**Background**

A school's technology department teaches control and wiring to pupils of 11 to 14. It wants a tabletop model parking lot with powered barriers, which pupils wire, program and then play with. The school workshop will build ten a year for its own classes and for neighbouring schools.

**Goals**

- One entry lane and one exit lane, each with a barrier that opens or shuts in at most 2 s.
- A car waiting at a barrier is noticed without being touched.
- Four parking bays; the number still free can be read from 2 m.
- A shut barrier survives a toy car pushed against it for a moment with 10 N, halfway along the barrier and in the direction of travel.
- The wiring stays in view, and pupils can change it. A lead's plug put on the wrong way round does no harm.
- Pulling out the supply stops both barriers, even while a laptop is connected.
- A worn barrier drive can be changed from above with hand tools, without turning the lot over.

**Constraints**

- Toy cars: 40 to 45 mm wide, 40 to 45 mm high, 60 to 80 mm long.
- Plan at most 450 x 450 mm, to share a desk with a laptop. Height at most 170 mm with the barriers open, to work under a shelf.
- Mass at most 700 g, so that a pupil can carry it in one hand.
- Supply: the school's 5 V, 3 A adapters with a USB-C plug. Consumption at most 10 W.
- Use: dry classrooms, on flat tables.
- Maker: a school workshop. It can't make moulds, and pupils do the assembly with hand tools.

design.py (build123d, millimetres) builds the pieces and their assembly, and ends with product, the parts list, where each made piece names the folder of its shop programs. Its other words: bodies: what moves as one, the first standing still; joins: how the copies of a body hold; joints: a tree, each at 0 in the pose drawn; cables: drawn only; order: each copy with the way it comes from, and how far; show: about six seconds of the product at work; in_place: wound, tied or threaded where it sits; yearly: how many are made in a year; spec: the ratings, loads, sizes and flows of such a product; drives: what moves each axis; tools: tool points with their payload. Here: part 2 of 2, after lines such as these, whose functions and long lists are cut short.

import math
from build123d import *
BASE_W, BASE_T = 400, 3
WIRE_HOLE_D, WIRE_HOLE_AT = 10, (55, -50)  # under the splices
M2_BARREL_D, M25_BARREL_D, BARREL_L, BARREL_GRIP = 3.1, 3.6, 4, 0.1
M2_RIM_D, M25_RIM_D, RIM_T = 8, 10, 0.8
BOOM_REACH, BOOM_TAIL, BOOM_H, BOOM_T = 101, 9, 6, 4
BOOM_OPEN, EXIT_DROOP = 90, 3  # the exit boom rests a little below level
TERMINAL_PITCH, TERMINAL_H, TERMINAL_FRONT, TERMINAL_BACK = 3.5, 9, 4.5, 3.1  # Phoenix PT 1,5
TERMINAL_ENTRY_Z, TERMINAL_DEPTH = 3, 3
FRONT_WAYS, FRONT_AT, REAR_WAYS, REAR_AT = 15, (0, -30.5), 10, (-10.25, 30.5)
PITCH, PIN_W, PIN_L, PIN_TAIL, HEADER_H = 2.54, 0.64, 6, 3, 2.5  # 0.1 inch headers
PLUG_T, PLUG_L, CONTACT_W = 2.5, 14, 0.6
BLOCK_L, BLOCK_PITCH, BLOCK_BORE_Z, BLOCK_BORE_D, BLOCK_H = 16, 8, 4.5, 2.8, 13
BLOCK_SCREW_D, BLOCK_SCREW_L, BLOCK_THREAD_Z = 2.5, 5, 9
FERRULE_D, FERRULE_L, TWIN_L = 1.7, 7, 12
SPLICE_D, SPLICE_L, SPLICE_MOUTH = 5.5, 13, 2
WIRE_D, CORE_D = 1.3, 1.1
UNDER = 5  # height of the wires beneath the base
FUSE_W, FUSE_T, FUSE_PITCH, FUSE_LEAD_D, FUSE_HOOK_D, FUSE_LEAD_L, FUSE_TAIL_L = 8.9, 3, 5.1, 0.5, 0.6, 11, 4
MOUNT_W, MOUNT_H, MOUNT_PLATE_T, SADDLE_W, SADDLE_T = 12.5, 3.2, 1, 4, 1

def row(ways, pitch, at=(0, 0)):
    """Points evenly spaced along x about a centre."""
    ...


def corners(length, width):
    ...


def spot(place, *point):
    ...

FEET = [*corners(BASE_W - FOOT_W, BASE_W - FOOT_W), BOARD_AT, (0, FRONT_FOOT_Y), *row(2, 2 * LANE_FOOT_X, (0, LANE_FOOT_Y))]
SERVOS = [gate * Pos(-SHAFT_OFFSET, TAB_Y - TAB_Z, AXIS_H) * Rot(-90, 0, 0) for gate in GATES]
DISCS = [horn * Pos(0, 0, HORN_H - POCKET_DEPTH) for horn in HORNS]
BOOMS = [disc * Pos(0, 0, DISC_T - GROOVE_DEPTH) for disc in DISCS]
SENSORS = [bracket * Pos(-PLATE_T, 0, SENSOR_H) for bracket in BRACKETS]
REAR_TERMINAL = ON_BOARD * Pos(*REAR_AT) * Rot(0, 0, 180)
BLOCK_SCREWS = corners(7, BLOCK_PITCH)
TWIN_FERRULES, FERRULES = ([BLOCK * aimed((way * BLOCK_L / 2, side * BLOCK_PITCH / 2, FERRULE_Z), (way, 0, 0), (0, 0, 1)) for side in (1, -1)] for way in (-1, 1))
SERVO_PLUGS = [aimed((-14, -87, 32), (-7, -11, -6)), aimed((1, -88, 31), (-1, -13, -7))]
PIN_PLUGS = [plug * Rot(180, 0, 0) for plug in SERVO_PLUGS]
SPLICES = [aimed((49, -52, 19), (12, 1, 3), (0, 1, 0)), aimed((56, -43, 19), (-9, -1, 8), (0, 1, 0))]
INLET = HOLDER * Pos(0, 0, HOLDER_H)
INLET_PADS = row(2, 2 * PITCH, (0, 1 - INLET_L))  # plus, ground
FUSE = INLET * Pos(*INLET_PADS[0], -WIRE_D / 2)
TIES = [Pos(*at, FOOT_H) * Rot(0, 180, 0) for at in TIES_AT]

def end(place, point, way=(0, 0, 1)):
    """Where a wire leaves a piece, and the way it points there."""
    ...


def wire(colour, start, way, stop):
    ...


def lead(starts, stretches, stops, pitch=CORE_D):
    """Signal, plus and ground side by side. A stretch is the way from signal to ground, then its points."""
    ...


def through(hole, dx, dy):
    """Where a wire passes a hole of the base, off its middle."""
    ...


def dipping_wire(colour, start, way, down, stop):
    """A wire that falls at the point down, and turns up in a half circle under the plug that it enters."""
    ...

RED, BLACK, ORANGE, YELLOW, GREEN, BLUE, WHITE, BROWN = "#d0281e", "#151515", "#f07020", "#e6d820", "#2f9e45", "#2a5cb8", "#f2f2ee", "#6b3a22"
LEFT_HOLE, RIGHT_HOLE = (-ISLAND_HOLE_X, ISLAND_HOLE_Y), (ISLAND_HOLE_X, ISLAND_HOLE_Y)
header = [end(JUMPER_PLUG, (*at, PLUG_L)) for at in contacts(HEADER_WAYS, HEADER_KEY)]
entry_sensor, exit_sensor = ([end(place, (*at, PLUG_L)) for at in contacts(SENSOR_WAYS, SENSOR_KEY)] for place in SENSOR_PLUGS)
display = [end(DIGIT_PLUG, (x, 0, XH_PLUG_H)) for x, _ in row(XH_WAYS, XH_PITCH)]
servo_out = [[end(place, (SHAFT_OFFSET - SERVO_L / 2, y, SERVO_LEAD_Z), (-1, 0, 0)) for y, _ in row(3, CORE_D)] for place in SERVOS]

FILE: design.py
servo_in, pins = ([[end(place, (x, 0, PLUG_L)) for x, _ in row(3, PITCH)] for place in places] for places in (SERVO_PLUGS, PIN_PLUGS))
board_plus, board_minus = (end(REAR_TERMINAL, (x, TERMINAL_DEPTH - TERMINAL_FRONT, TERMINAL_ENTRY_Z), (0, -1, 0)) for x, _ in row(REAR_WAYS, TERMINAL_PITCH)[:2])
block_plus, block_minus = ([end(place, (x, 0, TWIN_L)) for x, _ in row(2, PITCH)] for place in TWIN_FERRULES)
tap_plus, tap_minus = (end(place, (0, 0, -FERRULE_L / 2)) for place in FERRULES)
plus, minus = ([end(place, (*at, SPLICE_L - SPLICE_MOUTH)) for at in corners(1.6, 1.6)] for place in SPLICES)
inlet = [end(FUSE, (-FUSE_PITCH, -FUSE_LEAD_L - FUSE_W - FUSE_TAIL_L, 0), (0, -1, 0)), end(INLET, (*INLET_PADS[1], -WIRE_D / 2), (0, -1, 0))]
tied = [[[spot(place, x, y, MOUNT_H + WIRE_D / 2) for y in (MOUNT_W / 2, 0, -MOUNT_W / 2)] for place in TIES] for x, _ in row(2, WIRE_D)]

# Main rail: 5.1 V from a 3 A USB-C adapter, through the supply socket, the supply fuse, the power connector and the two
# splices to ways 1 and 2 of the rear terminal. The wires are 0.34 mm2; with both servos at their peak, 1.73 A in all, 4.8 V are left.
# The fuse lies ahead of every branch and guards against a short: it holds 1.35 A, passes the peaks, and trips at 2.7 A.
#   entry servo, 0.8 A peak, driver and potentiometer inside: D9; its lead and jumpers, header ways 9 to 11
#   exit servo, the same: D10; its lead and jumpers, header ways 12 to 14
#   entry sensor, 15 mA: trigger D4 (yellow), echo D3 (green); red and black from the splices
#   exit sensor, 15 mA: trigger D7 (yellow), echo D8 (green); red and black from the power connector
#   digit board, 65 mA: data D2 (blue), clock D5 (orange), latch D6 (white); red and black from the splices
# Controller rail: 4.8 V, 30 mA, from the main rail through a Schottky diode to the controller's 5 V pin. The diode, and
# 1 kilohm in each signal, keep the programming lead from feeding the servos, the sensors, the digit or the supply socket.
# A servo's plus is its middle wire, so that its plug does no harm if it is turned round.
# The program ends a servo's pulses 0.1 s after each move, so a blocked boom stalls it for 1.5 s at most; its gears then hold the boom.
# The model has no brake and no stop button: pulling the supply plug cuts the drives, with or without the programming lead.
cables = [
    # supply fuse and socket to the power connector, under the base
    wire(RED, inlet[0], [*tied[0][0], (133, 105, UNDER), (57, -15, UNDER), *tied[0][1], (47, -99, UNDER), through(RIGHT_HOLE, 3, 1), (43, -114, 16), (30, -113, 15), (15, -103, 17), (8, -89, 21), (10, -79, 25), (15, -73, 25)], block_plus[0]),
    wire(BLACK, inlet[1], [*tied[1][0], (131, 105, UNDER), (55, -15, UNDER), *tied[1][1], (45, -98, UNDER), through(RIGHT_HOLE, 1, 2), (41, -112, 17), (30, -110, 17), (18, -102, 17), (11, -92, 20), (11, -84, 24)], block_minus[0]),
    # power connector to the splices
    wire(RED, block_plus[1], [(14, -70, 29), (12, -63, 34), (17, -58, 34), (28, -59, 31), (46, -65, 25), (62, -68, 20), (73, -61, 21), (70, -53, 21)], plus[0]),
    wire(BLACK, block_minus[1], [(10, -76, 30), (7, -69, 38), (12, -57, 44), (26, -50, 44), (39, -46, 34)], minus[0]),
    # splices to the terminal board
    wire(RED, board_plus, [(-7, 6, 23), (-2, 8, 32), (8, 4, 40), (24, -6, 46), (41, -20, 44), (56, -32, 37), (68, -41, 30), (68, -49, 24)], plus[1]),
    wire(BLACK, board_minus, [(-12, 7, 23), (-7, 11, 32), (8, 8, 39), (19, 2, 50), (27, -4, 57), (44, -17, 55), (51, -28, 49), (48, -38, 41), (44, -42, 34)], minus[3]),
    # entry sensor: plus, trigger, echo, ground
    wire(RED, plus[2], [(65, -53, 25), (66, -55, 32), (56, -57, 38), (39, -63, 45), (25, -73, 53), (10, -88, 52), (-8, -104, 40), (-22, -112, 23), (-38, -111, 16), through(LEFT_HOLE, 0, 0), (-53, -109, 6), (-74, -102, UNDER), (-83, -102, 11)], entry_sensor[0]),
    wire(YELLOW, header[2], [(-21, -52, 47), (-16, -61, 57), (-17, -76, 54), (-20, -92, 43), (-25, -102, 31), (-36, -110, 21), through(LEFT_HOLE, -1, -1.5), (-54, -111, 6), (-74, -105, UNDER), (-83, -104, 11)], entry_sensor[1]),
    wire(GREEN, header[1], [(-23, -52, 47), (-18, -61, 57), (-19, -76, 54), (-22, -92, 43), (-27, -102, 31), (-38, -111, 22), through(LEFT_HOLE, -2, -3), (-55, -113, 6), (-74, -107, UNDER), (-83, -107, 11)], entry_sensor[2]),
    wire(BLACK, minus[1], [(42, -47, 35), (27, -66, 49), (9, -86, 48), (-9, -106, 37), (-23, -115, 22), (-37, -115, 17), through(LEFT_HOLE, 0, -4.5), (-54, -115, 6), (-74, -110, UNDER), (-83, -109, 11)], entry_sensor[3]),
    # exit sensor: plus, trigger, echo, ground
    dipping_wire(RED, tap_plus, [spot(FERRULES[0], 0, 0, 1), (55, -82, 17), (64, -72, 21), (72, -59, 25), (74, -55, 25)], (76, -52, 17), exit_sensor[0]),
    wire(YELLOW, header[5], [(-13, -49, 46), (-2, -46, 52), (7, -48, 45), (15, -50, 34), (26, -51, 24), (43, -52, 17), through(WIRE_HOLE_AT, -1, -2), (62, -53, UNDER), (74, -55, UNDER), (83, -55, 11)], exit_sensor[1]),
    wire(GREEN, header[6], [(-11, -50, 45), (-2, -48, 50), (6, -49, 43), (14, -50, 32), (26, -50, 22), (43, -50, 16), through(WIRE_HOLE_AT, -1, 0), (62, -51, UNDER), (74, -52, UNDER), (83, -52, 11)], exit_sensor[2]),
    dipping_wire(BLACK, tap_minus, [spot(FERRULES[1], 0, 0, 1), (53, -89, 17), (61, -80, 22), (70, -65, 28), (76, -60, 26)], (76, -55, 15), exit_sensor[3]),
    # digit board: clock, plus, ground, latch, data
    wire(ORANGE, header[3], [(-17, -52, 54), (-19, -54, 70), (-18, -58, 81), (-12, -64, 86), (-3, -74, 87), (4, -86, 82), (8, -98, 74), (7, -110, 63), (3, -120, 51), (-4, -129, 41), (-9, -140, 36), (-6, -160, 37)], display[0]),
    wire(RED, plus[3], [(69, -50, 26), (73, -53, 32), (65, -57, 38), (46, -62, 46), (27, -71, 58), (10, -81, 66), (-4, -89, 67), (-16, -98, 63), (-22, -108, 57), (-24, -119, 50), (-21, -130, 43), (-14, -143, 38), (-8, -160, 38)], display[1]),
    wire(BLACK, minus[2], [(43, -44, 36), (31, -62, 52), (16, -72, 59), (-1, -83, 62), (-16, -92, 58), (-28, -104, 50), (-31, -116, 43), (-26, -127, 37), (-17, -140, 34), (-11, -160, 36)], display[2]),
    wire(WHITE, header[4], [(-13, -52, 53), (-19, -57, 71), (-27, -66, 80), (-36, -78, 78), (-43, -92, 69), (-47, -108, 56), (-42, -125, 45), (-31, -140, 38), (-16, -158, 37)], display[3]),
    wire(BLUE, header[0], [(-29, -53, 43), (-35, -61, 48), (-45, -71, 50), (-55, -85, 49), (-60, -100, 46), (-59, -113, 42), (-52, -127, 38), (-38, -141, 36), (-20, -159, 36)], display[4]),
    # servo leads, under the base, and their jumpers
    *lead(servo_out[0], [((0, 0, -1), (-78, -40, 49)), ((-1, 0, -1), (-73, -37, 46)),
                         ((-1, 0, 0), (-74, -32, 38), (-80, -29, 26), (-83, -29, 14), (-80, -35, 6), (-64, -52, UNDER), (-60, -85, 6)),
                         ((0, -1, 0), (-53, -104, 6), through(LEFT_HOLE, 0, 3), (-37, -107, 16)), ((1, -1, 0), (-28, -105, 21))], servo_in[0]),
    *lead(servo_out[1], [((-1, 1, -3), (78, -115, 47.5)), ((-1, 0, 0), (78, -120, 43), (82, -123, 33), (82, -123, 22)), ((-1, 1, 0), (83, -123, 13)),
                         ((0, 1, 0), (79, -123, 6), (68, -121, 4), (55, -115, UNDER), through(RIGHT_HOLE, 1.5, -2.5), (40, -118, 14), (29, -128, 14), (13, -130, 16)),
                         ((1, 0, 0), (2, -117, 20))], servo_in[1]),
    *lead(pins[0], [((1, 0, 0), (-4, -68, 43), (-5, -59, 47), (-8, -52, 43))], header[7:10], 1.8),
    *lead(pins[1], [((1, 0, 0), (3, -67, 42), (3, -59, 46), (0, -52, 42))], header[10:13], 1.8),
]


# ---------------------------------------------------------------- product


def copies(name, count):
    return [f"{name}-{k + 1}" for k in range(count)]


def pair(name, n):
    """The two copies of a piece that belong to side n."""
    return [f"{name}-{2 * n - 1}", f"{name}-{2 * n}"]


def put(names, way=(0, 0, 1), travel=40):
    return {"put": names if isinstance(names, list) else [names], "from": [round(v, 4) for v in way], "travel": travel}


def tee_nut(d, pitch, grams):
    return {"bought": f"pronged T-nut M{d} x {BARREL_L}", "finish": "zinc steel", "grams": grams,
            "threads": [{"male": False, "d": d, "pitch": pitch, "from": [0, 0, BARREL_L], "to": [0, 0, -RIM_T]}]}


def along(place, way=(0, 0, 1)):
    return tuple(spot(place, *way) - place.position)


DOWN, BACK = (0, 0, -1), (0, 1, 0)
SERVO = "SG90 micro servo 4.8 to 6 V, 0.16 N m, with potentiometer, driver and lead"
SENSOR = "HC-SR04 ultrasonic sensor module 5 V 15 mA"
LED_DIGIT = "seven-segment LED digit 0.56 inch, red, common cathode, 2 V 10 mA"
CONNECTOR = "screw connector strip, 2 ways, 6 A"
SIDES = [(1, "entry"), (2, "exit")]
STALL = 0.16  # N m on 4.8 V
TEE_NUTS = [*copies("Stand nut", 4), *copies("Small nut", 10)]
GLUED_UNDER = [*copies("Foot", len(FEET)), "Socket holder-1", *copies("Tie mount", 2)]

product = {
    "name": "Model parking lot with two servo barriers",
    "yearly": 10,
    "pieces": {
        "Base": {"folder": "base", "material": "plywood", "finish": "#2b2a2c paint"},  # only the top is painted; the rest stays bare
        "Foot": {"folder": "foot", "material": "MDF", "finish": "MDF"},
        "Servo stand": {"folder": "servo_stand", "material": "PLA", "finish": "#161616 plastic"},
        "Hub disc": {"folder": "hub_disc", "material": "PLA", "finish": "white plastic"},
        "Boom": {"folder": "boom", "material": "PLA", "finish": "#161616 plastic"},
        "Sensor bracket": {"folder": "sensor_bracket", "material": "PLA", "finish": "#d42a14 plastic"},
        "Display housing": {"folder": "display_housing", "material": "PLA", "finish": "#161616 plastic"},
        "Socket holder": {"folder": "socket_holder", "material": "PLA", "finish": "#161616 plastic"},
        "Terminal board": {"folder": "terminal_board", "material": "FR4", "finish": "#1f5c34 plastic"},
        "Digit board": {"folder": "digit_board", "material": "FR4", "finish": "#1f5c34 plastic"},
        "Servo case": {"bought": SERVO, "material": "PC", "finish": "#2c3a9c plastic", "grams": 8.6},  # the case is translucent
        "Servo output": {"bought": SERVO, "material": "acetal (POM)", "finish": "white plastic", "grams": 0.4},
        "Servo horn": {"bought": "SG90 single-arm horn, 20 teeth", "material": "PA6", "finish": "white plastic", "grams": 0.2},
        "Sensor board": {"bought": SENSOR, "material": "FR4", "finish": "#2f5580 plastic", "grams": 4},
        "Sensor crystal": {"bought": SENSOR, "finish": "zinc steel", "grams": 0.5},
        "Sensor can": {"bought": SENSOR, "material": "aluminium", "finish": "aluminium", "grams": 2},
        "Digit": {"bought": LED_DIGIT, "finish": "#6f6e66 plastic", "grams": 1.5},
        "Digit diffuser": {"bought": LED_DIGIT, "finish": "#cdbf9c plastic", "grams": 0.5},
        "Controller": {"bought": "Arduino Nano module 5 V 16 MHz", "material": "FR4", "finish": "#1d4f91 plastic", "grams": 6},
        "Controller socket": {"bought": "socket strip 1 x 15, 2.54 mm", "finish": "black plastic", "grams": 1.2},
        "Front terminal": {"bought": "PCB screw terminal, 15 ways, 3.5 mm, 10 A", "finish": "#5aa862 plastic", "grams": 9},
        "Rear terminal": {"bought": "PCB screw terminal, 10 ways, 3.5 mm, 10 A", "finish": "#5aa862 plastic", "grams": 6},
        "Pin header": {"bought": "pin header 1 x 14, 2.54 mm, 3 A, keyed by a missing pin", "finish": "black plastic", "grams": 0.8},
        "Digit socket": {"bought": "JST B5B-XH socket, 5 ways", "finish": "white plastic", "grams": 0.5},
        "Digit plug": {"bought": "JST XHP-5 keyed plug with crimp contacts", "finish": "white plastic", "grams": 0.5},
        "Jumper plug": {"bought": "jumper wire plug, 14 ways, 2.54 mm, 3 A, keyed by a blanking peg", "finish": "black plastic", "grams": 2},
        "Sensor plug": {"bought": "jumper wire plug, 5 ways, 2.54 mm, 3 A, keyed by a blanking peg", "finish": "black plastic", "grams": 0.7},
        "Servo plug": {"bought": "JR servo plug, 3 ways, keyed", "finish": "black plastic", "grams": 0.5},
        "Pin plug": {"bought": "jumper wire pin plug, 3 ways, 2.54 mm, 3 A", "finish": "black plastic", "grams": 0.5},
        "Power connector": {"bought": CONNECTOR, "material": "PA6", "finish": "#e8e4d4 plastic", "grams": 2.2,
                            "threads": [{"male": False, "d": BLOCK_SCREW_D, "pitch": 0.45, "from": [*at, BLOCK_THREAD_Z], "to": [*at, BLOCK_BORE_Z]} for at in BLOCK_SCREWS]},
        "Connector screw": {"bought": CONNECTOR, "finish": "zinc steel", "grams": 0.25,
                            "threads": [{"male": True, "d": BLOCK_SCREW_D, "pitch": 0.45, "from": [0, 0, BLOCK_SCREW_L], "to": [0, 0, 0]}]},
        "Twin ferrule": {"bought": "twin wire pin terminal, insulated", "finish": "black plastic", "grams": 0.4},
        "Ferrule": {"bought": "wire end ferrule 1 mm2 x 7, tinned copper", "material": "copper", "finish": "zinc steel", "grams": 0.05},  # the finish is tin
        "Splice": {"bought": "closed-end crimp connector for four wires", "finish": "black plastic", "grams": 0.5},
        "Supply socket": {"bought": "USB-C socket breakout 5 V 3 A, with two 5.1 k CC resistors", "material": "FR4", "finish": "#1f5c34 plastic", "grams": 1.5},
        "Supply fuse": {"bought": "resettable fuse 30 V, 1.35 A hold, 2.7 A trip, 0.06 ohm, radial leads", "finish": "#d9a521 plastic", "grams": 0.4},
        "Tie mount": {"bought": "self-adhesive cable tie mount 12.5 x 12.5", "material": "PA6", "finish": "white plastic", "grams": 0.3},
        "Cable tie": {"bought": "cable tie 2.5 x 100", "material": "PA6", "finish": "black plastic", "grams": 0.1},
        "Spacer": {"bought": "nylon spacer 3.2 x 6 x 3", "material": "PA6", "finish": "white plastic", "grams": 0.07},
        "Tab screw": {"bought": "TAPPING 2x8", "finish": "blackened steel"},
        "Digit board screw": {"bought": "TAPPING 2x8"},
        "Hub screw": {"bought": "TAPPING 2x10", "finish": "blackened steel"},
        "Arm screw": {"bought": "TAPPING 1.2x5"},
        "Socket screw": {"bought": "TAPPING 2x6"},
        "Sensor screw": {"bought": "ISO7045 M1.6x6"},
        "Sensor nut": {"bought": "ISO4032 M1.6"},
        "Stand screw": {"bought": "ISO7045 M2.5x6"},
        "Stand nut": tee_nut(2.5, 0.45, 0.6),
        "Housing screw": {"bought": "ISO7045 M2x6", "finish": "brass"},
        "Small screw": {"bought": "ISO7045 M2x8"},
        "Small nut": tee_nut(2, 0.4, 0.4),
    },
    "bodies": {
        "frame": ["Base-1"],  # the power connector, the splices and the servos' plugs only hang on their wires
        **{f"{side} arm": [f"{piece}-{n}" for piece in ("Servo output", "Servo horn", "Hub screw", "Hub disc", "Boom")] + pair("Arm screw", n) for n, side in SIDES},
    },
    "joins": [
        *([name, "Base-1", "glue"] for name in GLUED_UNDER),
        *([name, "Base-1", "press"] for name in TEE_NUTS),
        *([tie, mount, "tie"] for tie, mount in zip(copies("Cable tie", 2), copies("Tie mount", 2))),  # held by its ratchet
        # Two arm screws make horn, disc and boom one arm; it comes off the spline when the hub screw is taken out.
        # Each hub screw faces a sensor, so its gate is first lifted off the base: two stand screws, undone from above.
        *([f"Servo horn-{n}", f"Servo output-{n}", "press"] for n, _ in SIDES),
        ["Supply fuse-1", "Supply socket-1", "solder"],
        *([name, "Digit board-1", "solder"] for name in ("Digit-1", "Digit socket-1")),
        *([name, "Terminal board-1", "solder"] for name in ("Front terminal-1", "Rear terminal-1", "Pin header-1", *copies("Controller socket", 2))),
        # The plugs and the controller hold by sprung contacts, and pull off by hand
        *([f"Sensor plug-{n}", f"Sensor board-{n}", "press"] for n, _ in SIDES),
        *([f"Servo plug-{n}", f"Pin plug-{n}", "press"] for n, _ in SIDES),
        ["Digit plug-1", "Digit socket-1", "press"],
        *(["Controller-1", name, "press"] for name in copies("Controller socket", 2)),
        ["Jumper plug-1", "Pin header-1", "press"],
    ],
    # The ranges are the controller's. The servos turn 180 degrees, which leaves room to trim out the spline's 18 degree steps.
    "joints": [
        {"name": "entry boom", "type": "hinge", "on": "frame", "moves": "entry arm", "at": tuple(DISCS[0].position), "axis": [0, 1, 0], "range": [0, BOOM_OPEN]},
        {"name": "exit boom", "type": "hinge", "on": "frame", "moves": "exit arm", "at": tuple(DISCS[1].position), "axis": [0, -1, 0], "range": [0, BOOM_OPEN + EXIT_DROOP]},
    ],
    # A third of the servo's stall torque is taken as lasting.
    "drives": [{"joint": f"{side} boom", "by": [f"Servo case-{n}", f"Servo output-{n}"], "rated": 0.05, "peak": STALL, "speed": 500, "brake": False} for n, side in SIDES],
    "tools": [{"on": f"Boom-{n}", "at": tuple(spot(BOOMS[n - 1], BOOM_REACH, 0, BOOM_T / 2)), "payload_kg": 0} for n, _ in SIDES],
    "cables": cables,
    "order": [
        # The base lies upside down until the socket is on; after that it stands on its feet, and nothing is screwed from below.
        put("Base-1"),
        put([*TEE_NUTS, *GLUED_UNDER], DOWN),
        {"group": "inlet", "steps": [put("Supply socket-1"), put("Supply fuse-1", travel=10)]},
        put("@inlet", DOWN),
        put(copies("Socket screw", 2), DOWN),
        put(copies("Sensor bracket", 2), travel=60),
        put(copies("Small screw", 8)[:4], travel=60),
        *(step for n, side in SIDES for step in (
            {"group": f"{side} gate", "steps": [
                put(f"Servo stand-{n}"),
                put([f"Servo case-{n}", f"Servo output-{n}"]),
                put(pair("Tab screw", n), along(SERVOS[n - 1]), 25),
                {"group": f"{side} barrier", "steps": [  # stacked flat on the bench, face down
                    put(f"Boom-{n}"),
                    *(put(names, along(SERVOS[n - 1], DOWN), 15) for names in (f"Hub disc-{n}", f"Servo horn-{n}", pair("Arm screw", n))),
                ]},
                # A servo tester first sets the output to the shut angle; the arm is pushed home level, and only then screwed.
                put(f"@{side} barrier", along(SERVOS[n - 1]), 15),
                put(f"Hub screw-{n}", along(SERVOS[n - 1]), 15),
            ]},
            put(f"@{side} gate", travel=60),
            put(pair("Stand screw", n), travel=60),
        )),
        {"group": "display", "steps": [
            put("Display housing-1"),
            {"group": "counter", "steps": [put("Digit board-1"), put(["Digit-1", "Digit diffuser-1"], (0, -1, 0), 15), put("Digit socket-1", BACK, 15)]},
            put("@counter", BACK),
            put(copies("Digit board screw", 2), BACK),
        ]},
        put("@display", travel=60),
        put(copies("Housing screw", 2), travel=60),
        {"group": "control", "steps": [
            put("Terminal board-1"),
            put(["Front terminal-1", "Rear terminal-1", "Pin header-1", *copies("Controller socket", 2)], travel=20),
            put("Controller-1", travel=20),
        ]},
        put(copies("Spacer", 4)),
        put("@control", travel=60),
        put(copies("Small screw", 8)[4:], travel=60),
        # From here on, each plug, ferrule and splice comes with its wires, which go through their holes first
        *(step for n, side in SIDES for step in (
            {"group": f"{side} sensor", "steps": [put([f"Sensor board-{n}", f"Sensor crystal-{n}", *pair("Sensor can", n)]), put(f"Sensor plug-{n}", DOWN, 10)]},
            put(f"@{side} sensor", along(SENSORS[n - 1], (-1, 0, 0)), 25),
            put(pair("Sensor screw", n), along(SENSORS[n - 1], (1, 0, 0)), 20),
            put(pair("Sensor nut", n), along(SENSORS[n - 1], (-1, 0, 0)), 20),
        )),
        put("Digit plug-1", BACK, 20),
        put("Jumper plug-1", travel=20),
        {"group": "junction", "steps": [
            put(["Power connector-1", *copies("Connector screw", 4)]),  # the screws stay backed off until the ferrules are in
            put(copies("Twin ferrule", 2), along(TWIN_FERRULES[0]), 10),
            put(copies("Ferrule", 2), along(FERRULES[0]), 10),
        ]},
        put(["@junction"]),
        put([*copies("Splice", 2), *copies("Pin plug", 2)]),
        *(put(f"Servo plug-{n}", along(SERVO_PLUGS[n - 1]), 10) for n, _ in SIDES),
        {"put": copies("Cable tie", 2), "in_place": "tied"},
    ],
    "show": [
        {"light": True, "seconds": 0.3},
        {"move": {"entry boom": BOOM_OPEN}, "seconds": 1.35},
        {"move": {"entry boom": BOOM_OPEN}, "seconds": 0.5},
        {"move": {"entry boom": 0}, "seconds": 1.35},
        {"move": {"exit boom": BOOM_OPEN + EXIT_DROOP}, "seconds": 1.35},
        {"move": {"exit boom": BOOM_OPEN + EXIT_DROOP}, "seconds": 0.5},
        {"move": {"exit boom": 0}, "seconds": 1.35},
    ],
    "spec": {"grams": 540, "size": [BASE_W, BASE_W, None], "volts": 5, "watts": 10, "loads": [
        *({"joint": f"{side} boom", "newton_metres": STALL} for _, side in SIDES),
        *({"on": f"Boom-{n}", "newtons": 10, "way": along(BOOMS[n - 1], DOWN), "at": tuple(spot(BOOMS[n - 1], BOOM_REACH / 2, 0, BOOM_T))} for n, _ in SIDES),
    ]},
}
